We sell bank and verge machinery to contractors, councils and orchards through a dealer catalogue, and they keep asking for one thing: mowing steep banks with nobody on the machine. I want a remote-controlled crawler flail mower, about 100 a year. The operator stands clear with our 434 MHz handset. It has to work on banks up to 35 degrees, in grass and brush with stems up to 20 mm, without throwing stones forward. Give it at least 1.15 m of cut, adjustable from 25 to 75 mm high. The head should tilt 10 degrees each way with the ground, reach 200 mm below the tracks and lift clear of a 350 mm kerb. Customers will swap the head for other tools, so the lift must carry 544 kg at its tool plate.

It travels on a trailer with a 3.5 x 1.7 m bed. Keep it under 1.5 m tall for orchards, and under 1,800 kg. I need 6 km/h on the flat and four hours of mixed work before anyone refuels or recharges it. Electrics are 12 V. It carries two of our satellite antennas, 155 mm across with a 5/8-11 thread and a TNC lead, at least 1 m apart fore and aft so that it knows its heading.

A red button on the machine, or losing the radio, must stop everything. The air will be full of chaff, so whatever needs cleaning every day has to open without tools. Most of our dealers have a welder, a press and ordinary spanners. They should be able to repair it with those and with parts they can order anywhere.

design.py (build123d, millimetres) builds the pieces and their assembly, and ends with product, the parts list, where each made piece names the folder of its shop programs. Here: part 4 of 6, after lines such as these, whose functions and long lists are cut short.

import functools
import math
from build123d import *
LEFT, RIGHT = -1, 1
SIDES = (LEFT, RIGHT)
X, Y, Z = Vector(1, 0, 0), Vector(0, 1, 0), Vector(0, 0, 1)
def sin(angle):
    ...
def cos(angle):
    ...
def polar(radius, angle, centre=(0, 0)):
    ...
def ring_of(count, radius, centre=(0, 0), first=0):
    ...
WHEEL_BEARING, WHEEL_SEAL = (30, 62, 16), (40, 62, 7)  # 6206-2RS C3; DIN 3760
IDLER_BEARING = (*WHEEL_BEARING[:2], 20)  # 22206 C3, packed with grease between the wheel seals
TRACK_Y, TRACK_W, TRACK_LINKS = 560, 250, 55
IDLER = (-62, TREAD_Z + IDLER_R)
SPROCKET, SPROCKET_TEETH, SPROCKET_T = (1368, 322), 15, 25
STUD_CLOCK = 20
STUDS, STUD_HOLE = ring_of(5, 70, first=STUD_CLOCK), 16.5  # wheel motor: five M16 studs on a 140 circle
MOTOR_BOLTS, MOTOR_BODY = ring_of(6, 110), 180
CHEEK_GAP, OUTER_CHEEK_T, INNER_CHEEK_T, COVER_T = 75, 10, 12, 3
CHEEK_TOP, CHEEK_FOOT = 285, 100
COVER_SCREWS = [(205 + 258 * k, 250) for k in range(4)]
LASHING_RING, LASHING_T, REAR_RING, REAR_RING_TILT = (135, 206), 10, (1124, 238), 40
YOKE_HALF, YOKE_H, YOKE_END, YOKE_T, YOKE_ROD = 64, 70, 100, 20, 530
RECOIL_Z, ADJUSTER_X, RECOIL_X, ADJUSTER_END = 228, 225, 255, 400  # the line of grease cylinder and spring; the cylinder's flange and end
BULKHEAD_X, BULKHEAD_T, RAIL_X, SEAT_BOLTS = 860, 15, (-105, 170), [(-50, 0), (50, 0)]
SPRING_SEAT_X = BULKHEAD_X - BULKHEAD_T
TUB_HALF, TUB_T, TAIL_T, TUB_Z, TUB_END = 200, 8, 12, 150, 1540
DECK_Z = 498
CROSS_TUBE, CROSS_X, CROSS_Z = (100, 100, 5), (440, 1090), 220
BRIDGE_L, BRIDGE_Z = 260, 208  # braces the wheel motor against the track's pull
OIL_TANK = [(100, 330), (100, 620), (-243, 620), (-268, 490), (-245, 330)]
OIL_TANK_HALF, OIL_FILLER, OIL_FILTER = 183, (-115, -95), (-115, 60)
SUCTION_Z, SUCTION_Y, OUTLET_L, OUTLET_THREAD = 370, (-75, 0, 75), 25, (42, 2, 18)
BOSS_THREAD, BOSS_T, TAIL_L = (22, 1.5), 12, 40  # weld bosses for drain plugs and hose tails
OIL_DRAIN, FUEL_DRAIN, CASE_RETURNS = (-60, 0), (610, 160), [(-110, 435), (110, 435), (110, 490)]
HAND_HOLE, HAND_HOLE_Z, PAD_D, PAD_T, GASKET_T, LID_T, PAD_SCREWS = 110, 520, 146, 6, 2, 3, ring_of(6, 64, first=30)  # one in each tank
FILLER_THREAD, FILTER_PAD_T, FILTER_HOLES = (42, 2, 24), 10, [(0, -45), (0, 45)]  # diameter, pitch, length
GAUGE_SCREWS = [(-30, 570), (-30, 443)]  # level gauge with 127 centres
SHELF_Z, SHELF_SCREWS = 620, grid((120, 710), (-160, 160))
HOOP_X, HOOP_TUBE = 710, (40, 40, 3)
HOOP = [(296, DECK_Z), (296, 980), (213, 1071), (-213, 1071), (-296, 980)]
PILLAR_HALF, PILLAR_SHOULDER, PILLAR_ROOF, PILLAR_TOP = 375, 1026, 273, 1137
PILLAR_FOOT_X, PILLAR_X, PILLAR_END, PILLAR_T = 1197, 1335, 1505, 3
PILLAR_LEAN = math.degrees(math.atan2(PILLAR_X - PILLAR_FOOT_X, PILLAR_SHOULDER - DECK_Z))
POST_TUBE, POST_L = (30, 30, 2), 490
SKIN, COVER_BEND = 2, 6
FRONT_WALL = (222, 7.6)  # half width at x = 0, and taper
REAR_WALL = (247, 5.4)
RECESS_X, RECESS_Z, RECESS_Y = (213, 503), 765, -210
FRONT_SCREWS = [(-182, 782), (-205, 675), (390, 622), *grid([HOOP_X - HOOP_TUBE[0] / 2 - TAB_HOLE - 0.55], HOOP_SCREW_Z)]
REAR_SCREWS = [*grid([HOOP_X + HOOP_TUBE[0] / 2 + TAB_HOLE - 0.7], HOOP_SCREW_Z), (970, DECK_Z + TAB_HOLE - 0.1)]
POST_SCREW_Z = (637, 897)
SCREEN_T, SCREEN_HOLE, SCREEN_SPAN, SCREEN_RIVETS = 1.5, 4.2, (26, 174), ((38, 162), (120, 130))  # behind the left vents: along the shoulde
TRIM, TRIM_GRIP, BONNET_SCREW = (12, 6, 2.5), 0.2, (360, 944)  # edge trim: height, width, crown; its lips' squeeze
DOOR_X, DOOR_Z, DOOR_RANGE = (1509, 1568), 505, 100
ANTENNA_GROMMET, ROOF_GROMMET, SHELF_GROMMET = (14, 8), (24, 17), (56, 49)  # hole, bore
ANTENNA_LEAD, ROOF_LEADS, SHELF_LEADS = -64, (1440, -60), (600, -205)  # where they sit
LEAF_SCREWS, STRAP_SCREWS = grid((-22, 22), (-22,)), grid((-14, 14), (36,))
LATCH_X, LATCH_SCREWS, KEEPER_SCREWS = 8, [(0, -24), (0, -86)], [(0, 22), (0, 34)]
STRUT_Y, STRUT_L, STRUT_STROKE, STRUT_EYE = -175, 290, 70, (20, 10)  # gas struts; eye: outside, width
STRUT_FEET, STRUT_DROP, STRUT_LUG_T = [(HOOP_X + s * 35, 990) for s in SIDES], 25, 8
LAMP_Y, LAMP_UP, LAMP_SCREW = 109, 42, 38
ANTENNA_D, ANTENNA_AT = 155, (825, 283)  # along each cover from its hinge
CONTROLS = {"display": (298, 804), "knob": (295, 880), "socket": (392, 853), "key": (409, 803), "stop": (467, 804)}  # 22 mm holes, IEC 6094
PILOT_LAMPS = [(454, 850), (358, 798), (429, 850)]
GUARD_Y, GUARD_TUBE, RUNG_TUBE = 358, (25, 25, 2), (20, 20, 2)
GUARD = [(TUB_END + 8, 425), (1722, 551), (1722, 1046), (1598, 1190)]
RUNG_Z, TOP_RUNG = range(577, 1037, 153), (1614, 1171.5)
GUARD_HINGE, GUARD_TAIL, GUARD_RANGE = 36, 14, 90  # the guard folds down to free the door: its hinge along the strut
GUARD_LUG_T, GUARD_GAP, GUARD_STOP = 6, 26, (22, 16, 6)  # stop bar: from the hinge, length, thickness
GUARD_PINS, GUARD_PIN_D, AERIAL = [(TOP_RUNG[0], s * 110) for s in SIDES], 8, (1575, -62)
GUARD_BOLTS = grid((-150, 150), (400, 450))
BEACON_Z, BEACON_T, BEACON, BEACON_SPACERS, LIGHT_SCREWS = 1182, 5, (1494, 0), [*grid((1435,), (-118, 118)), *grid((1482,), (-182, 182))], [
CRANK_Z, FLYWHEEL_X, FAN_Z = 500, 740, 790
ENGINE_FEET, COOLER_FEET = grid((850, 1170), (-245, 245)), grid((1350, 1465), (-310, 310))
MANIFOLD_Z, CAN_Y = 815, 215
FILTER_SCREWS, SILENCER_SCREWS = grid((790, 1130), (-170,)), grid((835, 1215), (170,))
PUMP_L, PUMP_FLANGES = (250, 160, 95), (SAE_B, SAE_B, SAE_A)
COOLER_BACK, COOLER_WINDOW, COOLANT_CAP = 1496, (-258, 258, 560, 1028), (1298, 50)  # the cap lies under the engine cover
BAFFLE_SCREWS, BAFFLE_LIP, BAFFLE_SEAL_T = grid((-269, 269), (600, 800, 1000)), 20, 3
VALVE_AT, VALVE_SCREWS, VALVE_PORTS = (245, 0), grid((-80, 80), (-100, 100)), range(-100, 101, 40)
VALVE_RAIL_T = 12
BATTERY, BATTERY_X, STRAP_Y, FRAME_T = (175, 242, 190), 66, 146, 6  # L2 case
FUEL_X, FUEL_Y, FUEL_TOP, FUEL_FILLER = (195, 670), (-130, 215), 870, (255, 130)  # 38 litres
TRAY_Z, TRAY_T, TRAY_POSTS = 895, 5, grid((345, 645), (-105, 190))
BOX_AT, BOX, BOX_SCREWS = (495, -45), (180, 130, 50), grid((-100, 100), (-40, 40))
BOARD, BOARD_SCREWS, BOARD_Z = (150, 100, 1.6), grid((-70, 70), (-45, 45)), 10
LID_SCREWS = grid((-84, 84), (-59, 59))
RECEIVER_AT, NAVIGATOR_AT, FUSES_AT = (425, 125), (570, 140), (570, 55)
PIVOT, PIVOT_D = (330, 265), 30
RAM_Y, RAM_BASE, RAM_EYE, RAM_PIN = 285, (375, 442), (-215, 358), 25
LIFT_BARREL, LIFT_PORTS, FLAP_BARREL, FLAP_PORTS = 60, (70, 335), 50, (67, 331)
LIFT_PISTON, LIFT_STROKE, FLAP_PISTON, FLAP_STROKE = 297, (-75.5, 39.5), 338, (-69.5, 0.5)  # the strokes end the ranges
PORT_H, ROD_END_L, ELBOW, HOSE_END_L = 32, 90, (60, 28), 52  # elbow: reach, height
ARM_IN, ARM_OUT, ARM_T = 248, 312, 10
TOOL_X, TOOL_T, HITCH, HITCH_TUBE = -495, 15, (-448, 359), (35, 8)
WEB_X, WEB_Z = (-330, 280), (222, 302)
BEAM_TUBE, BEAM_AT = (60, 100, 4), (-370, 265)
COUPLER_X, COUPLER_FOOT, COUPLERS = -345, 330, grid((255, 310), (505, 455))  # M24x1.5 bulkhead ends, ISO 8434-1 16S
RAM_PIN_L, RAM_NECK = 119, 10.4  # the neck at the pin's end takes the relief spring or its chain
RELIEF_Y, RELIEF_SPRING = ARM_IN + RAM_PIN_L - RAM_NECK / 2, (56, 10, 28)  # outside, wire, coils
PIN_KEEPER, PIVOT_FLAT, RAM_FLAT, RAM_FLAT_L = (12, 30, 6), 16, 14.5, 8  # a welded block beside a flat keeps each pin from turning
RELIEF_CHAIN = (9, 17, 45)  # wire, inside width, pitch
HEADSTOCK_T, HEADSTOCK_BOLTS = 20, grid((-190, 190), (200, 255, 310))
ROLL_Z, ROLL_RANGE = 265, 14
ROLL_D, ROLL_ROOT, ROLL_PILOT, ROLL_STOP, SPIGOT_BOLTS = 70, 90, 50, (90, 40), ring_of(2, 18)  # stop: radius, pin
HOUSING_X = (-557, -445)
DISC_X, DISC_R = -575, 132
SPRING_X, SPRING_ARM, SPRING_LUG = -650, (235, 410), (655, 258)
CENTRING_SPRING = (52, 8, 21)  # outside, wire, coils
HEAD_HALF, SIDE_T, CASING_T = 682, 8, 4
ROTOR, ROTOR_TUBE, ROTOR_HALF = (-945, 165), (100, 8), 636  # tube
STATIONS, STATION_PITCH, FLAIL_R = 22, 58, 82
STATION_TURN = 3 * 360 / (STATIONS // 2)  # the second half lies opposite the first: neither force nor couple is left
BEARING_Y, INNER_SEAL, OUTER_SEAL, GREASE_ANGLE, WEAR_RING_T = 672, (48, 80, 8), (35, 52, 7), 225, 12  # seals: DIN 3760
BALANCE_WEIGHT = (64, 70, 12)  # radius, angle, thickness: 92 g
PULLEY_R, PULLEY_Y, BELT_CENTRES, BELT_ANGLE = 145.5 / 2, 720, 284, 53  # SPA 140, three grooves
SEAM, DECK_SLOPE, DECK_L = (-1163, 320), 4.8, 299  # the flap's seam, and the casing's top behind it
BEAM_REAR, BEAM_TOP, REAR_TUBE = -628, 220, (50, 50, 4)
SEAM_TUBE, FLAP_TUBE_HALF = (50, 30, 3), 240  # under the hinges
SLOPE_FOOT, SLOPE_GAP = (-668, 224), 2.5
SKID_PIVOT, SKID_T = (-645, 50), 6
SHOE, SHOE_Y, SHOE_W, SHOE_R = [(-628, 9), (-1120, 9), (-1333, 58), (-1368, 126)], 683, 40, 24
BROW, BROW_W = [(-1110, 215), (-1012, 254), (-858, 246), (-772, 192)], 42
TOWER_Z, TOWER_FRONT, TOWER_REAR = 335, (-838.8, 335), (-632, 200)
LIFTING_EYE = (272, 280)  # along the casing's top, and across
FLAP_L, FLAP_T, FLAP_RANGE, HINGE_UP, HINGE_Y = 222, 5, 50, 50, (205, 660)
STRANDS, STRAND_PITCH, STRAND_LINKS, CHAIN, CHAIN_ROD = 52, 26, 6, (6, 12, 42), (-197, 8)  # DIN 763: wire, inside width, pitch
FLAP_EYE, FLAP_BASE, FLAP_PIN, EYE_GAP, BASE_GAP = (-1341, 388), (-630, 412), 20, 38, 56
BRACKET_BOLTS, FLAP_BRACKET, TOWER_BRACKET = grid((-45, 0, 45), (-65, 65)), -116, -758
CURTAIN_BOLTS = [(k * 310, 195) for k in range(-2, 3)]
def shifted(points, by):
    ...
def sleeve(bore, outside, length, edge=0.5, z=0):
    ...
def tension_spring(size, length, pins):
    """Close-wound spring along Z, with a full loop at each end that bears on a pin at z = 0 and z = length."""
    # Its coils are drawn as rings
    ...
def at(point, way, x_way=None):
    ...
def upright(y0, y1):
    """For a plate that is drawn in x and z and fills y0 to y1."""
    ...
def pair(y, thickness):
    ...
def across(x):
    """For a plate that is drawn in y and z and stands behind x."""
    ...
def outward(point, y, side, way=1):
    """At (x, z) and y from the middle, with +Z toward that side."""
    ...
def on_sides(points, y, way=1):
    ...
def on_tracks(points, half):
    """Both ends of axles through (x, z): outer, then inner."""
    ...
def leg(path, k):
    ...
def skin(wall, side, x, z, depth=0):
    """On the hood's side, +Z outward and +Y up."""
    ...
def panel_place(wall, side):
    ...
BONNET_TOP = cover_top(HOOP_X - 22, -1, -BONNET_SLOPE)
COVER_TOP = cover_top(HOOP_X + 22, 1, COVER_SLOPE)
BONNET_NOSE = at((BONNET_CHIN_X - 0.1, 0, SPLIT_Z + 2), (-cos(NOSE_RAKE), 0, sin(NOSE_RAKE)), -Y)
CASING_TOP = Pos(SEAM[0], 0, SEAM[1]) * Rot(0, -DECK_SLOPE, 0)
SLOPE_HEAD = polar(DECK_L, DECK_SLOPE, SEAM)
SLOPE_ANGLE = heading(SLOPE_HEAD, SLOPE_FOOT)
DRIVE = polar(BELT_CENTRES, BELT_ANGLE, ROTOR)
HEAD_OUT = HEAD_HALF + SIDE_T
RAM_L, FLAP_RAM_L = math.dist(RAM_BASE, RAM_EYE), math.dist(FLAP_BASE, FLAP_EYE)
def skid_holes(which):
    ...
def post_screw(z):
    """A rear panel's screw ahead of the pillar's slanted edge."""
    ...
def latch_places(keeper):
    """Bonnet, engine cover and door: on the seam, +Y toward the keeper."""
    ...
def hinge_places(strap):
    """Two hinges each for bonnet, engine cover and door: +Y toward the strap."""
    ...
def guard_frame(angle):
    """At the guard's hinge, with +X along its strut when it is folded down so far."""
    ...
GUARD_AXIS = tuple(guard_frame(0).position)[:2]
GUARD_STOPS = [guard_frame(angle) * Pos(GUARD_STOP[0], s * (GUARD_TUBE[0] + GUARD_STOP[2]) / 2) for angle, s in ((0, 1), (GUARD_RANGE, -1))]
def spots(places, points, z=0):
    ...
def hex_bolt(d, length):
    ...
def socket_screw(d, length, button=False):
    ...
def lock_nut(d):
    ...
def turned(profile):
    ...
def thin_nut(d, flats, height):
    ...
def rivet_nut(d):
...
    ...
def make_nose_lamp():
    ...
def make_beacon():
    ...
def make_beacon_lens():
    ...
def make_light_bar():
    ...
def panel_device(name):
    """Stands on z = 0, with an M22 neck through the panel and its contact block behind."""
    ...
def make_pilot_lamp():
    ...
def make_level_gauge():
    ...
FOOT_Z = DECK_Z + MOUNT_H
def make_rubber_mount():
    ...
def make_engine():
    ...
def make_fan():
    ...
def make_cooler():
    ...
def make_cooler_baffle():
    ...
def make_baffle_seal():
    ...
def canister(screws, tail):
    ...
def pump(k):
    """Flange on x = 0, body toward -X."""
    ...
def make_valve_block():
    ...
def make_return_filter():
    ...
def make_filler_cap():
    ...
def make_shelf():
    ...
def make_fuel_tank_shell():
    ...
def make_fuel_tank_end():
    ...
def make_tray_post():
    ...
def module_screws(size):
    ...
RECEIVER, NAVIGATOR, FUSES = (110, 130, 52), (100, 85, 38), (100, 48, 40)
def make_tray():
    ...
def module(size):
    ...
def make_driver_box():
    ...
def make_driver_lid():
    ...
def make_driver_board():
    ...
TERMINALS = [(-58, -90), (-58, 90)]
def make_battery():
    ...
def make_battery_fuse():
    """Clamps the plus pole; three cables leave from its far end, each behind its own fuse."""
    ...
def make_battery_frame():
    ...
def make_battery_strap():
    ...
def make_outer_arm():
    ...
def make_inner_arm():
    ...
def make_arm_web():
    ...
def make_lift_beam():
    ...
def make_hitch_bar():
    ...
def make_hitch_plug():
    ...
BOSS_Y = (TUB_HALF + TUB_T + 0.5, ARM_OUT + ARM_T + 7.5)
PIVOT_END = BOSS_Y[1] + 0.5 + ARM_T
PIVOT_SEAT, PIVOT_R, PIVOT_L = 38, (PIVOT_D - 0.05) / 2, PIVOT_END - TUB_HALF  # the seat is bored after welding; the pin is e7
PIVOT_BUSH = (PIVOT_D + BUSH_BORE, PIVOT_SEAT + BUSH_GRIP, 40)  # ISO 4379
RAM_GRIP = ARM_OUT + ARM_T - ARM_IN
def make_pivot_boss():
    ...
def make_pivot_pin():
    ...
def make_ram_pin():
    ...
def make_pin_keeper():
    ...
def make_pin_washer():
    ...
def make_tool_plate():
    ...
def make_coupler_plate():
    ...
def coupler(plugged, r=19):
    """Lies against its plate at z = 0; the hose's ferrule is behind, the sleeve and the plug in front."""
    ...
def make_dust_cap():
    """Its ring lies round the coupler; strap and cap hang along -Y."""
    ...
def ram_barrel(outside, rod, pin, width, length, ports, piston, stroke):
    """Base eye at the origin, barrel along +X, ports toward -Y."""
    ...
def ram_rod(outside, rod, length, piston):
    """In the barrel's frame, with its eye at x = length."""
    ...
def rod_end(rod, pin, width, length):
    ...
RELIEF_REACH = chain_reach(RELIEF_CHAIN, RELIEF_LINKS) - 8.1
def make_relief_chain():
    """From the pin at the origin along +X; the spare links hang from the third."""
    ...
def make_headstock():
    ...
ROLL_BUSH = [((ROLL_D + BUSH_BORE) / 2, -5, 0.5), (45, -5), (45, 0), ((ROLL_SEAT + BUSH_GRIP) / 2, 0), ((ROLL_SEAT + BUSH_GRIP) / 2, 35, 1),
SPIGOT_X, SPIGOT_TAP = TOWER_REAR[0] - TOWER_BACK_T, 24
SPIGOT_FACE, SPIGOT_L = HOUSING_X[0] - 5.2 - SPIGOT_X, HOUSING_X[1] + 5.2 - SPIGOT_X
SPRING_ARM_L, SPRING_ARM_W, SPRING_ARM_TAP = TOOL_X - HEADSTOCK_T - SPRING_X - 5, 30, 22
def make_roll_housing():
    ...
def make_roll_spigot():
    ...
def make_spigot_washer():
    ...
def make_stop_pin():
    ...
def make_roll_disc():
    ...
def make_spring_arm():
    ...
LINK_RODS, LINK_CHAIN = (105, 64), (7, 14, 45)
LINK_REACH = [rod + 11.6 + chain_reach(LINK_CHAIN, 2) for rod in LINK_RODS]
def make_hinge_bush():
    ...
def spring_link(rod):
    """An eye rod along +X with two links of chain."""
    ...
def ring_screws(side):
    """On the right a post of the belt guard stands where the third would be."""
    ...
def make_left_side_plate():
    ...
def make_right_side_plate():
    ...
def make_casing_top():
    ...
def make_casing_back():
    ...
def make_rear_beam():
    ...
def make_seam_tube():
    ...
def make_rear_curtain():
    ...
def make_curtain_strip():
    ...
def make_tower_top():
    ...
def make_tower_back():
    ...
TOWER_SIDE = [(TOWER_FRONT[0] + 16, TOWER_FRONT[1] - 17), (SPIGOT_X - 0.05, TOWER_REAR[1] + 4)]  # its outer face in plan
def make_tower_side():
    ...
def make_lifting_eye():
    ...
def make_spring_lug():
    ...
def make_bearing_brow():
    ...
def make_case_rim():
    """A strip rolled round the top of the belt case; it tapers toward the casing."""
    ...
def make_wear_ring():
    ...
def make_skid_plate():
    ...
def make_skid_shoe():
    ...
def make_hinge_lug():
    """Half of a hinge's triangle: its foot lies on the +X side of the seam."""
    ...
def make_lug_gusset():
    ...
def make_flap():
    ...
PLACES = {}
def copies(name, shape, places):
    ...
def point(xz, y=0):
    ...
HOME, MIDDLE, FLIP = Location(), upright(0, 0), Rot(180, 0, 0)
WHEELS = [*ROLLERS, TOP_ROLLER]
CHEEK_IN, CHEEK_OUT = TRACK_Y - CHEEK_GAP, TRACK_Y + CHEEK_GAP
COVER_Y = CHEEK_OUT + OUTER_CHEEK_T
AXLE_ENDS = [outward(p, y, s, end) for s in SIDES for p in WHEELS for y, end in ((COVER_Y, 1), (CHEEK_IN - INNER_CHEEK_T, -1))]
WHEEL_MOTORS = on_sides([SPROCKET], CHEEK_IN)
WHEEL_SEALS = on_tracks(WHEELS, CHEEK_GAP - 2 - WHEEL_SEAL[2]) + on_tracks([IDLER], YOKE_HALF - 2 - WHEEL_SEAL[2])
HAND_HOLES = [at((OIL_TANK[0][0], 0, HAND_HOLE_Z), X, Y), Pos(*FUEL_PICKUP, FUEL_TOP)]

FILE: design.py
TANK_BOSSES = [Pos(*OIL_DRAIN, OIL_TANK[0][1] - 6) * FLIP, Pos(*FUEL_DRAIN, SHELF_Z) * FLIP, *(at((OIL_TANK[0][0], y, z), X) for y, z in CASE_RETURNS)]
TAB_SPOTS = [(FRONT_WALL, p, 0) for p in FRONT_SCREWS[2:]] + [(REAR_WALL, p, a) for p, a in zip(REAR_SCREWS, (180, 180, 270))] + [(REAR_WALL, post_screw(z), -PILLAR_LEAN) for z in POST_SCREW_Z]
PANEL_SPOTS = [(FRONT_WALL, p) for p in FRONT_SCREWS[:2]] + [spot[:2] for spot in TAB_SPOTS]
HOOP_HALVES = [across(HOOP_X), Pos(HOOP_X, 0, 0) * Rot(0, 0, 180) * across(0)][::-1]
PUMP_X = [FLYWHEEL_X - sum(PUMP_L[:k]) for k in range(3)]
PUMP_SCREWS = [at((x - 14, s * flange[0] / 2, CRANK_Z), -X) for x, flange in zip(PUMP_X, PUMP_FLANGES) for s in SIDES]
SHELF_TOP, TRAY_TOP = SHELF_Z + 4, TRAY_Z + TRAY_T
BOX_PLACE = Pos(*BOX_AT, TRAY_TOP)
MODULES = [(RECEIVER, RECEIVER_AT), (NAVIGATOR, NAVIGATOR_AT), (FUSES, FUSES_AT)]
LAMPS = spots([BONNET_NOSE], [(s * LAMP_Y, LAMP_UP) for s in SIDES])
ANTENNAS = [top * Pos(0, along, 0) for top, along in zip((BONNET_TOP, COVER_TOP), ANTENNA_AT)]
STRUT_LUGS = [strut_lug_place(k) for k in (0, 1)]
STRUT_HEADS = [(lug.position.X, lug.position.Z) for lug in STRUT_LUGS]
STRUTS = [upright(STRUT_Y, STRUT_Y) * leg(ends, 0) for ends in zip(STRUT_FEET, STRUT_HEADS)]
CONTROL_PLACES = {name: outward(p, -RECESS_Y, LEFT) for name, p in CONTROLS.items()}
RAM_PINS = [at(point(p, s * ARM_IN), Y * s, -Z) for s in SIDES for p in (RAM_BASE, RAM_EYE)]
PIVOT_PINS = [at(point(PIVOT, s * PIVOT_END), -Y * s, -Z) for s in SIDES]
PIN_ENDS = on_sides([RAM_BASE, RAM_EYE], ARM_IN, -1) + on_sides([RAM_BASE, RAM_EYE], ARM_IN + RAM_PIN_L) + on_sides([PIVOT], PIVOT_END)
RAMS = [upright(s * RAM_Y, s * RAM_Y) * leg([RAM_BASE, RAM_EYE], 0) for s in SIDES]
RELIEF_LINES = [upright(s * RELIEF_Y, s * RELIEF_Y) * leg([RAM_EYE, RAM_BASE], 0) for s in SIDES]
CENTRING_L = math.dist(SPRING_ARM, SPRING_LUG)
CENTRING_LINES = [across(SPRING_X) * leg([(s * y, z) for y, z in (SPRING_ARM, SPRING_LUG)], 0) for s in SIDES]
SPRING_PINS = [at((SPRING_X, s * SPRING_LUG[0], SPRING_LUG[1]), X) for s in SIDES]
ALONG_X = Location(Plane((0, 0, 0), x_dir=Y, z_dir=X))
COUPLER_PLACES = [at((COUPLER_X, s * y, z), -X, -Y) for s in SIDES for y, z in COUPLERS]
PLUGGED, SPARE, ROTOR_LOOP, ROTOR_DRAIN = (0, 2), (1, 3, 5), (4, 6), (7,)
FLAP_RAM = MIDDLE * leg([FLAP_BASE, FLAP_EYE], 0)
ELBOWS = [ram * at((x, -d / 2 - PORT_H, 0), -Y, X) * Rot(0, 0, turn) for ram, d, ports, turns in ((RAMS[0], LIFT_BARREL, LIFT_PORTS, (-50, 180)), (RAMS[1], LIFT_BARREL, LIFT_PORTS, (50, 180)), (FLAP_RAM, FLAP_BARREL, FLAP_PORTS, (0, 90))) for x, turn in zip(ports, turns)]
FLAP_HINGES = [CASING_TOP * outward((0, HINGE_UP), y, s) for s in SIDES for y in HINGE_Y]
BRACKETS = [CASING_TOP * Pos(FLAP_BRACKET, 0, 0), Pos(TOWER_BRACKET, 0, TOWER_Z)]
CHAIN_AXIS = polar(CHAIN_ROD[1] / 2, 90 + DECK_SLOPE, polar(CHAIN_ROD[0], DECK_SLOPE, SEAM))
FLAIL_STATIONS = [upright(y, y) * Pos(*ROTOR) * Rot(0, 0, k * STATION_TURN + 180 * (k >= STATIONS // 2)) for k in range(STATIONS) for y in [(k - (STATIONS - 1) / 2) * STATION_PITCH]]
FLAIL_PINS = [station * Pos(FLAIL_R, 0, 0) for station in FLAIL_STATIONS]
FLAIL_BOLTS = [pin * (FLIP if k < STATIONS // 2 else HOME) for k, pin in enumerate(FLAIL_PINS)]  # all heads lie toward the middle, so that each bolt can be drawn
BALANCE_WEIGHTS = [FLAIL_STATIONS[k] * Rot(0, 0, STATION_TURN / 2 + a) * Pos(0, 0, -(STATION_PITCH + BALANCE_WEIGHT[2]) / 2) for k in (0, STATIONS - 2) for a in (0, 180)]
ROTOR_ENDS = on_sides([ROTOR], ROTOR_HALF)
ROTOR_MOTOR = outward(DRIVE, HEAD_HALF, RIGHT) * Rot(0, 0, -BELT_ANGLE)
BELT_WAY = Vector(cos(BELT_ANGLE), 0, sin(BELT_ANGLE))
TOWER_SIDES = [at((TOWER_SIDE[0][0], s * TOWER_SIDE[0][1], 0), way.cross(Z), way) * Pos(0, 0, -CASING_T * (s == LEFT)) for s in SIDES for way in [Vector(TOWER_SIDE[1][0] - TOWER_SIDE[0][0], s * (TOWER_SIDE[1][1] - TOWER_SIDE[0][1]), 0).normalized()]]


def across_machine(x, z, half):
    """For a box tube that lies across the machine."""
    return at((x, -half, z), Z, Y)


def recoil_line(x, way=1):
    """On both recoil springs' axes, with +X outward."""
    return [at((x, s * TRACK_Y, RECOIL_Z), X * way, Y * s) for s in SIDES]


if __name__ == "__main__":
    wheel_inner, wheel_outer = bearing_ring(WHEEL_BEARING, False), bearing_ring(WHEEL_BEARING, True)
    assembly = Compound(children=[
        *copies("Tub wall", make_tub_wall(), pair(TUB_HALF, TUB_T)),  # Tub wall
        *copies("Tub floor", make_tub_floor(), [Pos(0, 0, TUB_Z)]),  # Tub floor
        *copies("Tub nose", make_tub_nose(), [MIDDLE]),  # Tub nose
        *copies("Tub tail", make_tub_tail(), [across(TUB_END - TAIL_T)]),  # Tub tail
        *copies("Valve rail", make_valve_rail(), [Pos(VALVE_AT[0], s * VALVE_SCREWS[-1][1], TUB_Z + 6) for s in SIDES]),  # Valve rail
        *copies("Motor bridge", make_motor_bridge(), [Pos(CROSS_X[1] + CROSS_TUBE[0] / 2, s * sum(BRIDGE_Y) / 2, BRIDGE_Z) for s in SIDES]),  # Motor bridge
        *copies("Cross tube", make_cross_tube(), [across_machine(x, CROSS_Z, CHEEK_IN - INNER_CHEEK_T) for x in CROSS_X]),  # Cross tube
        *copies("Deck", make_deck(), [Pos(0, 0, DECK_Z - 6)]),  # Deck
        *copies("Tank floor", make_tank_floor(), [Pos(0, 0, OIL_TANK[0][1] - 6)]),  # Tank floor
        *copies("Oil tank shell", make_oil_tank_shell(), [MIDDLE]),  # Oil tank shell
        *copies("Oil tank left", make_oil_tank_left(), pair(OIL_TANK_HALF, 3)[:1]),  # Oil tank left
        *copies("Oil tank right", make_oil_tank_right(), pair(OIL_TANK_HALF, 3)[1:]),  # Oil tank right
        *copies("Filler neck", make_filler_neck(), [Pos(*OIL_FILLER, SHELF_Z), Pos(*FUEL_FILLER, FUEL_TOP)]),  # Filler neck
        *copies("Filler cap", make_filler_cap(), PLACES["Filler neck"]),  # Filler cap
        *copies("Tank outlet", make_tank_outlet(), [at((OIL_TANK[0][0], y, SUCTION_Z), X) for y in SUCTION_Y]),  # Tank outlet
        *copies("Strainer", make_strainer(), PLACES["Tank outlet"]),  # Strainer
        *copies("Tank boss", make_tank_boss(), TANK_BOSSES),  # Tank boss
        *copies("Drain plug", tank_fitting(False), spots(TANK_BOSSES[:2], [(0, 0)], BOSS_T)),  # Drain plug
        *copies("Hose tail", tank_fitting(True), spots(TANK_BOSSES[2:], [(0, 0)], BOSS_T)),  # Hose tail
        *copies("Tank pad", make_tank_pad(), HAND_HOLES),  # Tank pad
        *copies("Tank gasket", make_tank_gasket(), spots(HAND_HOLES, [(0, 0)], PAD_T)),  # Tank gasket
        *copies("Tank lid", make_tank_lid(), spots(HAND_HOLES[:1], [(0, 0)], PAD_T + GASKET_T)),  # Tank lid
        *copies("Fuel pickup", make_fuel_pickup(), spots(HAND_HOLES[1:], [(0, 0)], PAD_T + GASKET_T)),  # Fuel pickup
        *copies("Tank screw", socket_screw(5, 10), spots(HAND_HOLES, PAD_SCREWS, PAD_T + GASKET_T + LID_T)),  # Tank screw
        *copies("Filter pad", make_filter_pad(), [Pos(*OIL_FILTER, SHELF_Z)]),  # Filter pad
        *copies("Gauge boss", make_gauge_boss(), [outward(p, OIL_TANK_HALF, LEFT, -1) for p in GAUGE_SCREWS]),  # Gauge boss
        *copies("Return filter", make_return_filter(), [Pos(*OIL_FILTER, SHELF_Z + FILTER_PAD_T)]),  # Return filter
        *copies("Filter screw", socket_screw(6, 16), spots(PLACES["Return filter"], FILTER_HOLES, 8)),  # Filter screw
        *copies("Level gauge", make_level_gauge(), [outward((GAUGE_SCREWS[0][0], sum(z for _, z in GAUGE_SCREWS) / 2), OIL_TANK_HALF + 3, LEFT)]),  # Level gauge
        *copies("Gauge screw", hex_bolt(10, 35), [outward(p, OIL_TANK_HALF + 21, LEFT) for p in GAUGE_SCREWS]),  # Gauge screw
        *copies("Nose plate", make_nose_plate(), [HOME]),  # Nose plate
        *copies("Front shelf bar", make_front_shelf_bar(), [Pos(SHELF_SCREWS[0][0], 0, SHELF_Z - 10)]),  # Front shelf bar
        *copies("Rear shelf bar", make_rear_shelf_bar(), [Pos(HOOP_X, 0, SHELF_Z - 10)]),  # Rear shelf bar
        *copies("Hoop post", make_hoop_post(), [half * leg(HOOP, 0) for half in HOOP_HALVES]),  # Hoop post
        *copies("Hoop brace", make_hoop_brace(), [half * leg(HOOP, 1) for half in HOOP_HALVES]),  # Hoop brace
        *copies("Hoop bar", make_hoop_bar(), [HOOP_BAR]),  # Hoop bar
        *copies("Pillar arch", make_pillar_arch(), [HOME]),  # Pillar arch
        *copies("Pillar post", make_pillar_post(), [upright(y, y) * Pos(PILLAR_FOOT_X + POST_TUBE[0] / 2 / cos(PILLAR_LEAN), DECK_Z) * Rot(0, 0, 90 - PILLAR_LEAN) for s in SIDES for y in [s * (PILLAR_HALF - PILLAR_T - POST_TUBE[1] / 2)]]),  # Pillar post
        *copies("Panel tab", make_panel_tab(), [skin(wall, s, *p, SKIN + 4) * Rot(0, 0, 180 + a if s == LEFT else -a) for s in SIDES for wall, p, a in TAB_SPOTS]),  # Panel tab
        *copies("Pivot bracket", make_pivot_bracket(), pair(PIVOT_END - ARM_T, ARM_T)),  # Pivot bracket
        *copies("Ram bracket", make_ram_bracket(), [upright(s * y, s * (y + ARM_T)) for s in SIDES for y in (ARM_IN, ARM_OUT)]),  # Ram bracket

        *copies("Inner cheek", make_inner_cheek(), pair(CHEEK_IN - INNER_CHEEK_T, INNER_CHEEK_T)),  # Inner cheek
        *copies("Outer cheek", make_outer_cheek(), pair(CHEEK_OUT, OUTER_CHEEK_T)),  # Outer cheek
        *copies("Track roof", make_track_roof(), [across(0) * Pos(s * TRACK_Y, CHEEK_TOP) for s in SIDES]),  # Track roof
        *copies("Spring bulkhead", make_spring_bulkhead(), [across(BULKHEAD_X) * Pos(s * TRACK_Y, RECOIL_Z) for s in SIDES]),  # Spring bulkhead
        *copies("Yoke rail", make_yoke_rail(), [upright(s * y, s * (y + 10)) * Pos(RAIL_X[0], IDLER[1] + k * (YOKE_H / 2 + 10.3)) for s in SIDES for y in (CHEEK_IN, CHEEK_OUT - 10) for k in SIDES]),  # Yoke rail
        *copies("Track cover", make_track_cover(), pair(COVER_Y, COVER_T)),  # Track cover
        *copies("Lashing plate", make_lashing_plate(), pair(COVER_Y, LASHING_T)),  # Lashing plate
        *copies("Lashing ring", make_lashing_ring(), [at((LASHING_RING[0], s * (COVER_Y + LASHING_T), LASHING_RING[1]), Z, X * s) for s in SIDES]
                + [Pos(*point(REAR_RING, s * COVER_Y)) * Rot(0, -REAR_RING_TILT, 0) * at((0, 0, 0), Z, X * s) for s in SIDES]),  # Lashing ring
        *copies("Cover screw", hex_bolt(8, 12), on_sides(COVER_SCREWS, COVER_Y + COVER_T)),  # Cover screw
        *copies("Track roller", make_track_roller(), on_sides(WHEELS, TRACK_Y)),  # Track roller
        *copies("Roller axle", make_roller_axle(), on_sides(WHEELS, TRACK_Y)),  # Roller axle
        *copies("Roller bearing inner", wheel_inner, on_tracks(WHEELS, ROLLER_SEAT)),  # Roller bearing inner
        *copies("Roller bearing outer", wheel_outer, on_tracks(WHEELS, ROLLER_SEAT)),  # Roller bearing outer
        *copies("Dust collar", make_dust_collar(), on_tracks(WHEELS, CHEEK_GAP - COLLAR_L) + on_tracks([IDLER], YOKE_HALF - COLLAR_L)),  # Dust collar
        *copies("Wheel seal", shaft_seal(WHEEL_SEAL), WHEEL_SEALS),  # Wheel seal
        *copies("Axle washer", make_axle_washer(), AXLE_ENDS),  # Axle washer
        *copies("Axle bolt", hex_bolt(16, 35), spots(AXLE_ENDS, [(0, 0)], 6)),  # Axle bolt
        *copies("Idler hub", make_idler_hub(), on_sides([IDLER], TRACK_Y)),  # Idler hub
        *copies("Idler disc", make_idler_disc(), on_sides([IDLER], TRACK_Y - 12.5)),  # Idler disc
        *copies("Idler axle", make_idler_axle(), on_sides([IDLER], TRACK_Y)),  # Idler axle
        *copies("Idler bearing inner", spherical_ring(IDLER_BEARING, False), on_tracks([IDLER], IDLER_SEAT)),  # Idler bearing inner
        *copies("Idler bearing outer", spherical_ring(IDLER_BEARING, True), on_tracks([IDLER], IDLER_SEAT)),  # Idler bearing outer
        *copies("Yoke bar", make_yoke_bar(), on_tracks([IDLER], YOKE_HALF)),  # Yoke bar
        *copies("Idler bolt", hex_bolt(16, 30), on_tracks([IDLER], YOKE_HALF + 10)),  # Idler bolt
        *copies("Yoke plate", make_yoke_plate(), [across(YOKE_END) * Pos(s * TRACK_Y, IDLER[1]) for s in SIDES]),  # Yoke plate
        *copies("Adjuster barrel", make_adjuster_barrel(), recoil_line(ADJUSTER_X)),  # Adjuster barrel
        *copies("Adjuster rod", make_adjuster_rod(), recoil_line(ADJUSTER_X)),  # Adjuster rod
        *copies("Spring seat", make_spring_seat(), recoil_line(SPRING_SEAT_X)),  # Spring seat
        *copies("Seat bolt", hex_bolt(10, 25), spots(recoil_line(BULKHEAD_X), SEAT_BOLTS, BULKHEAD_T)),  # Seat bolt
        *copies("Spring guide", make_spring_guide(), recoil_line(SPRING_SEAT_X, -1)),  # Spring guide
        *copies("Yoke rod", turned([(0, -YOKE_ROD), (10, -YOKE_ROD, 0.6), (10, 0, 0.6), (0, 0)]), recoil_line(ADJUSTER_END - ADJUSTER_TAP + 2, -1)),  # Yoke rod
        *copies("Recoil spring", make_recoil_spring(), recoil_line(RECOIL_X)),  # Recoil spring
        *copies("Tension nut", lock_nut(20), recoil_line(BULKHEAD_X)),  # Tension nut
        *copies("Wheel motor", make_wheel_motor(), WHEEL_MOTORS),  # Wheel motor
        *copies("Wheel hub", make_wheel_hub(), [WHEEL_MOTORS[0], WHEEL_MOTORS[1] * Rot(0, 0, -2 * STUD_CLOCK)]),  # Wheel hub
        *copies("Motor screw", socket_screw(12, 30), spots(WHEEL_MOTORS, MOTOR_BOLTS, 16)),  # Motor screw
        *copies("Sprocket", make_sprocket(), [p * Pos(*SPROCKET) for p in pair(TRACK_Y - SPROCKET_T / 2, SPROCKET_T)]),  # Sprocket
        *copies("Sprocket cap", make_sprocket_cap(), [p * Pos(*SPROCKET) for p in pair(TRACK_Y + SPROCKET_T / 2, 20)]),  # Sprocket cap
        *copies("Wheel washer", washer(17, 30, 3), on_sides(shifted(STUDS, SPROCKET), TRACK_Y + SPROCKET_T / 2 + 20)),  # Wheel washer
        *copies("Wheel nut", lock_nut(16), spots(PLACES["Wheel washer"], [(0, 0)], 3)),  # Wheel nut
        *copies("Track", make_track(), pair(TRACK_Y, 0)),  # Track

        *copies("Rubber mount", make_rubber_mount(), [Pos(*p, DECK_Z) for p in ENGINE_FEET + COOLER_FEET]),  # Rubber mount
        *copies("Mount nut", lock_nut(10), [p * Pos(0, 0, -6) * FLIP for p in PLACES["Rubber mount"]]),  # Mount nut
        *copies("Mount bolt", hex_bolt(10, 25), [Pos(*p, FOOT_Z + 12) for p in ENGINE_FEET + COOLER_FEET]),  # Mount bolt
        *copies("Engine", make_engine(), [HOME]),  # Engine
        *copies("Fan", make_fan(), [at((1285, 0, FAN_Z), X)]),  # Fan
        *copies("Cooler", make_cooler(), [HOME]),  # Cooler
        *copies("Baffle seal", make_baffle_seal(), [across(COOLER_BACK)]),  # Baffle seal
        *copies("Cooler baffle", make_cooler_baffle(), [across(COOLER_BACK + BAFFLE_SEAL_T)]),  # Cooler baffle
        *copies("Baffle screw", socket_screw(6, 16, True), spots(PLACES["Cooler baffle"], BAFFLE_SCREWS, SKIN)),  # Baffle screw
        *copies("Air filter", canister(FILTER_SCREWS, False), [HOME]),  # Air filter
        *copies("Silencer", canister(SILENCER_SCREWS, True), [HOME]),  # Silencer
        *copies("Canister screw", socket_screw(8, 20), [Pos(*p, MANIFOLD_Z + 8) for p in FILTER_SCREWS + SILENCER_SCREWS]),  # Canister screw
        *copies("Track pump", pump(0), [Pos(PUMP_X[0], 0, CRANK_Z)]),  # Track pump
        *copies("Rotor pump", pump(1), [Pos(PUMP_X[1], 0, CRANK_Z)]),  # Rotor pump
        *copies("Gear pump", pump(2), [Pos(PUMP_X[2], 0, CRANK_Z)]),  # Gear pump
        *copies("Pump screw", socket_screw(12, 30), PUMP_SCREWS[:4]),  # Pump screw
        *copies("Gear pump screw", socket_screw(10, 30), PUMP_SCREWS[4:]),  # Gear pump screw
        *copies("Valve block", make_valve_block(), [Pos(*VALVE_AT, TUB_Z + 6 + VALVE_RAIL_T)]),  # Valve block
        *copies("Valve screw", socket_screw(8, 20), spots(PLACES["Valve block"], VALVE_SCREWS, 10)),  # Valve screw
        *copies("Shelf", make_shelf(), [Pos(0, 0, SHELF_Z)]),  # Shelf
        *copies("Shelf grommet", grommet(SHELF_GROMMET, 4), [Pos(*SHELF_LEADS, SHELF_TOP)]),  # Shelf grommet
        *copies("Shelf screw", socket_screw(8, 16), [Pos(*p, SHELF_TOP) for p in SHELF_SCREWS]),  # Shelf screw
        *copies("Fuel tank shell", make_fuel_tank_shell(), [across(0)]),  # Fuel tank shell
        *copies("Fuel tank end", make_fuel_tank_end(), [across(FUEL_X[0]), across(FUEL_X[1] - SKIN)]),  # Fuel tank end
        *copies("Heat shield", make_heat_shield(), [Pos(FUEL_X[1], 0, 0)]),  # Heat shield
        *copies("Tray post", make_tray_post(), [Pos(*p, FUEL_TOP) for p in TRAY_POSTS]),  # Tray post
        *copies("Tray", make_tray(), [Pos(0, 0, TRAY_Z)]),  # Tray
        *copies("Tray screw", socket_screw(8, 16, True), [Pos(*p, TRAY_TOP) for p in TRAY_POSTS]),  # Tray screw
        *copies("Receiver", module(RECEIVER), [Pos(*RECEIVER_AT, TRAY_TOP)]),  # Receiver
        *copies("Navigator", module(NAVIGATOR), [Pos(*NAVIGATOR_AT, TRAY_TOP)]),  # Navigator
        *copies("Fuse box", module(FUSES), [Pos(*FUSES_AT, TRAY_TOP)]),  # Fuse box
        *copies("Driver box", make_driver_box(), [BOX_PLACE]),  # Driver box
        *copies("Driver board", make_driver_board(), [BOX_PLACE * Pos(0, 0, BOARD_Z)]),  # Driver board
        *copies("Board screw", socket_screw(3, 6), spots([BOX_PLACE], BOARD_SCREWS, BOARD_Z + BOARD[2])),  # Board screw
        *copies("Driver lid", make_driver_lid(), [BOX_PLACE * Pos(0, 0, BOX[2])]),  # Driver lid
        *copies("Lid screw", socket_screw(4, 12), spots([BOX_PLACE], LID_SCREWS, BOX[2] + 3)),  # Lid screw
        *copies("Module screw", socket_screw(5, 10), spots([BOX_PLACE], BOX_SCREWS, 4) + [Pos(*p, TRAY_TOP + 4) for size, place in MODULES for p in shifted(module_screws(size), place)]),  # Module screw
        *copies("Battery", make_battery(), [Pos(BATTERY_X, 0, SHELF_TOP)]),  # Battery
        *copies("Battery fuse", make_battery_fuse(), spots(PLACES["Battery"], TERMINALS[:1], BATTERY[2] - 18)),  # Battery fuse
        *copies("Battery frame", make_battery_frame(), PLACES["Battery"]),  # Battery frame
        *copies("Battery strap", make_battery_strap(), [across(BATTERY_X) * Pos(0, SHELF_TOP + FRAME_T)]),  # Battery strap
        *copies("Strap screw", socket_screw(6, 10), [Pos(BATTERY_X, s * STRAP_Y, SHELF_TOP + FRAME_T + SKIN) for s in SIDES]),  # Strap screw

        *copies("Left front panel", make_left_front_panel(), [panel_place(FRONT_WALL, LEFT)]),  # Left front panel
        *copies("Right front panel", make_right_front_panel(), [panel_place(FRONT_WALL, RIGHT)]),  # Right front panel
        *copies("Rear panel", make_rear_panel(), [panel_place(REAR_WALL, s) for s in SIDES]),  # Rear panel
        *copies("Edge trim", make_edge_trim(), PLACES["Rear panel"]),  # Edge trim
        *copies("Panel screw", socket_screw(8, 20, True), [skin(wall, s, *p) for s in SIDES for wall, p in PANEL_SPOTS]),  # Panel screw
        *copies("Rivet nut M8", rivet_nut(8), spots(PLACES["Panel screw"], [(0, 0)], -SKIN)),  # Rivet nut M8
        *copies("Rivet nut M6", rivet_nut(6), spots(hinge_places(False), LEAF_SCREWS) + [Pos(*p, PILLAR_TOP) for p in BEACON_SPACERS]),  # Rivet nut M6
        *copies("Rivet nut M4", rivet_nut(4), spots(latch_places(True), KEEPER_SCREWS) + spots(latch_places(False), LATCH_SCREWS)),  # Rivet nut M4
        *copies("Roof grommet", grommet(ROOF_GROMMET, PILLAR_T), [Pos(*ROOF_LEADS, PILLAR_TOP)]),  # Roof grommet
        *copies("Antenna grommet", grommet(ANTENNA_GROMMET, SKIN), spots(ANTENNAS, [(0, ANTENNA_LEAD)])),  # Antenna grommet
        *copies("Control panel", make_control_panel(), [HOME]),  # Control panel
        *copies("Recess floor", make_recess_floor(), [Pos(0, 0, RECESS_Z - 6 - SKIN)]),  # Recess floor
        *copies("Display", panel_device("display"), [CONTROL_PLACES["display"]]),  # Display
        *copies("Isolator", panel_device("knob"), [CONTROL_PLACES["knob"]]),  # Isolator
        *copies("Charging socket", panel_device("socket"), [CONTROL_PLACES["socket"]]),  # Charging socket
        *copies("Key switch", panel_device("key"), [CONTROL_PLACES["key"]]),  # Key switch
        *copies("Stop button", panel_device("stop"), [CONTROL_PLACES["stop"]]),  # Stop button
        *copies("Control nut", thin_nut(22, 27, 5), [p * FLIP * Pos(0, 0, SKIN) for p in CONTROL_PLACES.values()]),  # Control nut
        *copies("Pilot lamp", make_pilot_lamp(), [outward(p, -RECESS_Y, LEFT) for p in PILOT_LAMPS]),  # Pilot lamp
        *copies("Pilot lamp nut", thin_nut(8, 13, 5), [p * FLIP * Pos(0, 0, SKIN) for p in PLACES["Pilot lamp"]]),  # Pilot lamp nut
        *copies("Bonnet", make_bonnet(), [HOME]),  # Bonnet
        *copies("Bonnet nose", make_bonnet_nose(), [BONNET_NOSE]),  # Bonnet nose
        *copies("Bonnet screw", socket_screw(6, 12, True), [skin(FRONT_WALL, RIGHT, *BONNET_SCREW)]),  # Bonnet screw
        *copies("Bonnet nut", lock_nut(6), [skin(FRONT_WALL, RIGHT, *BONNET_SCREW, SKIN) * FLIP]),  # Bonnet nut
        *copies("Nose lamp", make_nose_lamp(), LAMPS),  # Nose lamp
        *copies("Lamp screw", socket_screw(4, 8, True), spots(LAMPS, [(s * LAMP_SCREW, 0) for s in SIDES], SKIN)),  # Lamp screw
        *copies("Engine cover", make_engine_cover(), [HOME]),  # Engine cover
        *copies("Vent screen", make_vent_screen(), [HOME]),  # Vent screen
        *copies("Screen rivet", solid_rivet(4, SKIN + SCREEN_T), screen_rivets()),  # Screen rivet
        *copies("Antenna", make_antenna(), ANTENNAS),  # Antenna
        *copies("Antenna bolt", make_antenna_bolt(), [p * FLIP * Pos(0, 0, SKIN) for p in ANTENNAS]),  # Antenna bolt
        *copies("Door rim", make_door_rim(), [HOME]),  # Door rim
        *copies("Door grille", make_door_grille(), [across(DOOR_X[1])]),  # Door grille
        *copies("Door stop", make_door_stop(), [Pos(0, 0, DOOR_Z + 6)]),  # Door stop
        *copies("Hinge leaf", hinge_leaf(False), hinge_places(False)),  # Hinge leaf
        *copies("Hinge strap", hinge_leaf(True), hinge_places(True)),  # Hinge strap
        *copies("Leaf screw", socket_screw(6, 20, True), spots(hinge_places(False), LEAF_SCREWS, 6)),  # Leaf screw
        *copies("Hinge screw", socket_screw(6, 16, True), spots(hinge_places(True), STRAP_SCREWS, 6)),  # Hinge screw
        *copies("Hinge nut", lock_nut(6), [p * FLIP for p in spots(hinge_places(True), STRAP_SCREWS, -SKIN)]),  # Hinge nut
        *copies("Latch", make_latch(), latch_places(False)),  # Latch
        *copies("Latch lever", make_latch_lever(), latch_places(False)),  # Latch lever

        *copies("Strut bracket", make_strut_bracket(), [upright(STRUT_Y - STRUT_EYE[1] / 2 - STRUT_LUG_T, STRUT_Y - STRUT_EYE[1] / 2)]),  # Strut bracket
        *copies("Strut lug", make_strut_lug(), STRUT_LUGS),  # Strut lug
        *copies("Strut tube", make_strut_tube(), STRUTS),  # Strut tube
        *copies("Strut rod", make_strut_rod(), STRUTS),  # Strut rod
        *copies("Strut screw", make_strut_screw(), [at(point(p, STRUT_Y - STRUT_EYE[1] / 2), Y) for p in STRUT_HEADS + STRUT_FEET]),  # Strut screw
        *copies("Latch screw", socket_screw(4, 12, True), spots(latch_places(False), LATCH_SCREWS, 2)),  # Latch screw
        *copies("Keeper", make_latch_keeper(), latch_places(True)),  # Keeper
        *copies("Keeper screw", socket_screw(4, 12, True), spots(latch_places(True), KEEPER_SCREWS, 2)),  # Keeper screw
        *copies("Guard foot", make_guard_foot(), [across(TUB_END)]),  # Guard foot
        *copies("Guard lug", make_guard_lug(), [Pos(0, s * GUARD_Y, 0) * p for s in SIDES for p in pair(GUARD_GAP / 2, GUARD_LUG_T)]),  # Guard lug
        *copies("Guard stop", make_guard_stop(), [p * stop * Rot(90, 0, 0) * Pos(0, 0, -GUARD_STOP[2] / 2) for p in pair(GUARD_Y, 0) for stop in GUARD_STOPS]),  # Guard stop
        *copies("Guard bush", make_guard_bush(), on_sides([GUARD_AXIS], GUARD_Y - GUARD_GAP / 2)),  # Guard bush
        *copies("Guard hinge bolt", hex_bolt(10, 55), on_sides([GUARD_AXIS], GUARD_Y + GUARD_GAP / 2 + GUARD_LUG_T)),  # Guard hinge bolt
        *copies("Guard nut", lock_nut(10), on_sides([GUARD_AXIS], GUARD_Y - GUARD_GAP / 2 - GUARD_LUG_T, -1)),  # Guard nut
        *copies("Guard strut", make_guard_strut(), [p * guard_frame(0) * Pos(-GUARD_TAIL, 0) for p in pair(GUARD_Y, 0)]),  # Guard strut
        *copies("Guard upright", make_guard_upright(), [p * leg(GUARD, 1) for p in pair(GUARD_Y, 0)]),  # Guard upright
        *copies("Guard top", make_guard_top(), [p * leg(GUARD, 2) for p in pair(GUARD_Y, 0)]),  # Guard top
        *copies("Guard rung", make_guard_rung(), [across_machine(GUARD[1][0], z, GUARD_Y - GUARD_TUBE[1] / 2) for z in RUNG_Z]),  # Guard rung
        *copies("Top rung", make_top_rung(), [across_machine(*TOP_RUNG, GUARD_Y - GUARD_TUBE[1] / 2)]),  # Top rung
        *copies("Guard pin", make_guard_pin(), [Pos(*p, BEACON_Z + BEACON_T) for p in GUARD_PINS]),  # Guard pin
        *copies("Guard bolt", hex_bolt(12, 20), [at((TUB_END + 8, y, z), X) for y, z in GUARD_BOLTS]),  # Guard bolt
        *copies("Beacon plate", make_beacon_plate(), [Pos(0, 0, BEACON_Z)]),  # Beacon plate
        *copies("Beacon spacer", make_beacon_spacer(), [Pos(*p, PILLAR_TOP) for p in BEACON_SPACERS]),  # Beacon spacer
        *copies("Spacer screw", socket_screw(6, 65), [Pos(*p, BEACON_Z + BEACON_T) for p in BEACON_SPACERS]),  # Spacer screw
        *copies("Beacon", make_beacon(), [Pos(*BEACON, BEACON_Z + BEACON_T)]),  # Beacon
        *copies("Beacon lens", make_beacon_lens(), PLACES["Beacon"]),  # Beacon lens
        *copies("Beacon screw", socket_screw(5, 10), spots(PLACES["Beacon"], ring_of(3, 54), 5)),  # Beacon screw
        *copies("Aerial", make_aerial(), [Pos(*AERIAL, BEACON_Z + BEACON_T)]),  # Aerial
        *copies("Aerial nut", thin_nut(12, 18, 6), [Pos(*AERIAL, BEACON_Z) * FLIP]),  # Aerial nut
        *copies("Light bar", make_light_bar(), [Pos(LIGHT_SCREWS[0][0], 0, BEACON_Z)]),  # Light bar
        *copies("Light screw", socket_screw(6, 12, True), [Pos(*p, BEACON_Z + BEACON_T) for p in LIGHT_SCREWS]),  # Light screw

        *copies("Inner arm", make_inner_arm(), pair(ARM_IN, ARM_T)),  # Inner arm
        *copies("Outer arm", make_outer_arm(), pair(ARM_OUT, ARM_T)),  # Outer arm
        *copies("Arm web", make_arm_web(), [Pos(WEB_X[0], s * RAM_Y, z) for s in SIDES for z in WEB_Z]),  # Arm web
        *copies("Lift beam", make_lift_beam(), [across_machine(*BEAM_AT, ARM_IN)]),  # Lift beam
        *copies("Hitch bar", make_hitch_bar(), [outward(HITCH, ARM_OUT + ARM_T + 4, LEFT, -1)]),  # Hitch bar
        *copies("Hitch plug", make_hitch_plug(), on_sides([HITCH], ARM_OUT + ARM_T + 4)),  # Hitch plug
        *copies("Tool plate", make_tool_plate(), [across(TOOL_X)]),  # Tool plate
        *copies("Pivot boss", make_pivot_boss(), on_sides([PIVOT], BOSS_Y[0])),  # Pivot boss
        *copies("Pivot bush", turned(sleeve(*PIVOT_BUSH)), [outward(PIVOT, y, s, way) for s in SIDES for y, way in zip(BOSS_Y, (1, -1))]),  # Pivot bush
        *copies("Pivot pin", make_pivot_pin(), PIVOT_PINS),  # Pivot pin
        *copies("Ram pin", make_ram_pin(), RAM_PINS),  # Ram pin
        *copies("Pin keeper", make_pin_keeper(), spots(RAM_PINS, [(RAM_FLAT + 0.3, 0)], RAM_GRIP) + spots(PIVOT_PINS, [(PIVOT_FLAT + 0.3, 0)], PIVOT_L)),  # Pin keeper
        *copies("Pin washer", make_pin_washer(), PIN_ENDS),  # Pin washer
        *copies("Pin bolt", hex_bolt(10, 20), spots(PIN_ENDS, [(0, 0)], 5)),  # Pin bolt
        *copies("Lift barrel", ram_barrel(LIFT_BARREL, 25, RAM_PIN, 52, 372, LIFT_PORTS, LIFT_PISTON, LIFT_STROKE), RAMS),  # Lift barrel
        *copies("Lift rod", ram_rod(LIFT_BARREL, 25, RAM_L, LIFT_PISTON), RAMS),  # Lift rod
        *copies("Lift rod end", rod_end(25, RAM_PIN, 52, RAM_L), RAMS),  # Lift rod end
        *copies("Relief chain", make_relief_chain(), RELIEF_LINES),  # Relief chain
        *copies("Relief spring", tension_spring(RELIEF_SPRING, RAM_L - RELIEF_REACH, (RELIEF_CHAIN[0], 16)), [p * Pos(RELIEF_REACH, 0, 0) * ALONG_X for p in RELIEF_LINES]),  # Relief spring
        *copies("Coupler plate", make_coupler_plate(), [at((COUPLER_X + 8, 0, 0), -X, -Y), across(COUPLER_X)]),  # Coupler plate
        *copies("Coupler", coupler(True), [COUPLER_PLACES[k] for k in PLUGGED]),  # Coupler
        *copies("Spare coupler", coupler(False), [COUPLER_PLACES[k] for k in SPARE]),  # Spare coupler
        *copies("Rotor coupler", coupler(True, 22), [COUPLER_PLACES[k] for k in ROTOR_LOOP]),  # Rotor coupler
        *copies("Drain coupler", coupler(True, 16.5), [COUPLER_PLACES[k] for k in ROTOR_DRAIN]),  # Drain coupler
        *copies("Coupler nut", thin_nut(24, 36, 12), [p * Pos(0, 0, -8) * FLIP for p in COUPLER_PLACES]),  # Coupler nut
        *copies("Red dust cap", make_dust_cap(), [p * Pos(0, 0, (38, 17)[k % 2]) for k, p in enumerate(COUPLER_PLACES[:4])]),  # Red dust cap
        *copies("Blue dust cap", make_dust_cap(), [p * Pos(0, 0, (42, 21)[k % 2]) * Rot(0, 180, 0) for k, p in enumerate(COUPLER_PLACES[4:])]),  # Blue dust cap
        *copies("Headstock", make_headstock(), [across(TOOL_X - HEADSTOCK_T)]),  # Headstock
        *copies("Headstock bolt", hex_bolt(16, 35), [at((TOOL_X + TOOL_T, y, z), X) for y, z in HEADSTOCK_BOLTS]),  # Headstock bolt
        *copies("Roll housing", make_roll_housing(), [at((HOUSING_X[0], 0, ROLL_Z), X)]),  # Roll housing
        *copies("Roll bush", turned(ROLL_BUSH), [at((x, 0, ROLL_Z), X * way) for x, way in zip(HOUSING_X, (1, -1))]),  # Roll bush
        *copies("Stop pin", make_stop_pin(), [at((TOOL_X, 0, ROLL_Z + ROLL_STOP[0]), -X)]),  # Stop pin
        *copies("Spring arm", make_spring_arm(), [at((TOOL_X - HEADSTOCK_T, s * SPRING_ARM[0], SPRING_ARM[1]), -X, Y) for s in SIDES]),  # Spring arm
        *copies("Hinge bush", make_hinge_bush(), [p * FLIP for p in FLAP_HINGES] + spots(PLACES["Spring arm"], [(0, 0)], SPRING_ARM_L) + spots(SPRING_PINS, [(0, 0)], -5)),  # Hinge bush
        *copies("Hinge washer", washer(13, 24, 2.5), spots(PLACES["Hinge bush"][:6], [(0, 0)], 10)),  # Hinge washer
        *copies("Link bolt", hex_bolt(12, 30), spots(PLACES["Spring arm"], [(0, 0)], SPRING_ARM_L + 12.5)),  # Link bolt
        *copies("Spring link", spring_link(LINK_RODS[0]), CENTRING_LINES[:1]),  # Spring link
        *copies("Right spring link", spring_link(LINK_RODS[1]), CENTRING_LINES[1:]),  # Right spring link
        *copies("Centring spring", tension_spring(CENTRING_SPRING, CENTRING_L - LINK_REACH[0], (LINK_CHAIN[0], 18)), [CENTRING_LINES[0] * Pos(LINK_REACH[0], 0, 0) * ALONG_X]),  # Centring spring
        *copies("Right centring spring", tension_spring(CENTRING_SPRING, CENTRING_L - LINK_REACH[1], (LINK_CHAIN[0], 18)), [CENTRING_LINES[1] * Pos(LINK_REACH[1], 0, 0) * ALONG_X]),  # Right centring spring

        *copies("Left side plate", make_left_side_plate(), pair(HEAD_HALF, SIDE_T)[:1]),  # Left side plate
        *copies("Right side plate", make_right_side_plate(), pair(HEAD_HALF, SIDE_T)[1:]),  # Right side plate
        *copies("Casing top", make_casing_top(), [CASING_TOP * Pos(2, 0, -CASING_T)]),  # Casing top
        *copies("Casing back", make_casing_back(), [Pos(*point(SLOPE_HEAD)) * Rot(0, -SLOPE_ANGLE, 0) * Pos(SLOPE_GAP, 0, -CASING_T)]),  # Casing back
        *copies("Rear beam", make_rear_beam(), [across_machine(BEAM_REAR - REAR_TUBE[0] / 2, BEAM_TOP - REAR_TUBE[1] / 2, HEAD_HALF)]),  # Rear beam
        *copies("Seam tube", make_seam_tube(), [CASING_TOP * across_machine(2 + SEAM_TUBE[0] / 2, -CASING_T - SEAM_TUBE[1] / 2, HEAD_HALF)]),  # Seam tube
        *copies("Tower top", make_tower_top(), [Pos(0, 0, TOWER_Z - 6)]),  # Tower top
        *copies("Tower back", make_tower_back(), [across(SPIGOT_X)]),  # Tower back
        *copies("Tower side", make_tower_side(), TOWER_SIDES),  # Tower side
        *copies("Roll spigot", make_roll_spigot(), [at((SPIGOT_X, 0, ROLL_Z), X)]),  # Roll spigot
        *copies("Roll disc", make_roll_disc(), [across(DISC_X) * Pos(0, ROLL_Z)]),  # Roll disc
        *copies("Spigot washer", make_spigot_washer(), [at((SPIGOT_X + SPIGOT_L, 0, ROLL_Z), X)]),  # Spigot washer
        *copies("Spigot bolt", hex_bolt(12, 30), spots(PLACES["Spigot washer"], SPIGOT_BOLTS, 10)),  # Spigot bolt
        *copies("Lifting eye", make_lifting_eye(), [CASING_TOP * across(LIFTING_EYE[0]) * Pos(s * LIFTING_EYE[1], 0) for s in SIDES]),  # Lifting eye
        *copies("Spring lug", make_spring_lug(), [across(SPRING_X + dx) * Pos(s * SPRING_LUG[0], SPRING_LUG[1]) for s in SIDES for dx in (-11, 5)]),  # Spring lug
        *copies("Spring bolt", hex_bolt(12, 40), spots(SPRING_PINS, [(0, 0)], 11)),  # Spring bolt
        *copies("Spring nut", lock_nut(12), [p * FLIP * Pos(0, 0, 11) for p in SPRING_PINS]),  # Spring nut
        *copies("Bearing brow", make_bearing_brow(), pair(HEAD_OUT, BROW_W)[:1]),  # Bearing brow
        *copies("Case rim", make_case_rim(), [upright(HEAD_HALF, HEAD_HALF)]),  # Case rim
        *copies("Hinge lug", make_hinge_lug(), [CASING_TOP * upright(s * y, s * (y + 8)) for s in SIDES for y in HINGE_Y]),  # Hinge lug
        *copies("Lug gusset", make_lug_gusset(), [CASING_TOP * at((11 - 3 * s, s * (y + 8), 0), X * s, Y * s) for s in SIDES for y in HINGE_Y]),  # Lug gusset
        *copies("Wear ring", make_wear_ring(), [p * Pos(*ROTOR) for p in pair(HEAD_HALF - WEAR_RING_T, WEAR_RING_T)]),  # Wear ring
        *copies("Ring screw", hex_bolt(10, 20), [outward(p, HEAD_OUT, s) for s in SIDES for p in ring_screws(s)]),  # Ring screw
        *copies("Skid plate", make_skid_plate(), pair(HEAD_OUT, SKID_T)),  # Skid plate
        *copies("Skid shoe", make_skid_shoe(), pair(SHOE_Y, SHOE_W)),  # Skid shoe
        *copies("Skid screw", socket_screw(12, 30), on_sides(skid_holes(1), HEAD_OUT + SKID_T)),  # Skid screw
        *copies("Skid bolt", hex_bolt(12, 30), on_sides([SKID_PIVOT], HEAD_OUT + SKID_T)),  # Skid bolt
        *copies("Skid nut", lock_nut(12), [p * Rot(0, 0, 30) for p in on_sides([*skid_holes(1), SKID_PIVOT], HEAD_HALF, -1)]),  # Skid nut
        *copies("Rear curtain", make_rear_curtain(), [across(BEAM_REAR)]),  # Rear curtain
        *copies("Curtain strip", make_curtain_strip(), [across(BEAM_REAR + 6)]),  # Curtain strip
        *copies("Curtain bolt", hex_bolt(10, 30), [at((BEAM_REAR + 10, y, z), X) for y, z in CURTAIN_BOLTS]),  # Curtain bolt
        *copies("Rivet nut M10", rivet_nut(10), [at((BEAM_REAR, y, z), X) for y, z in CURTAIN_BOLTS]),  # Rivet nut M10

        *copies("Flap", make_flap(), [CASING_TOP * Pos(0, 0, -FLAP_T)]),  # Flap
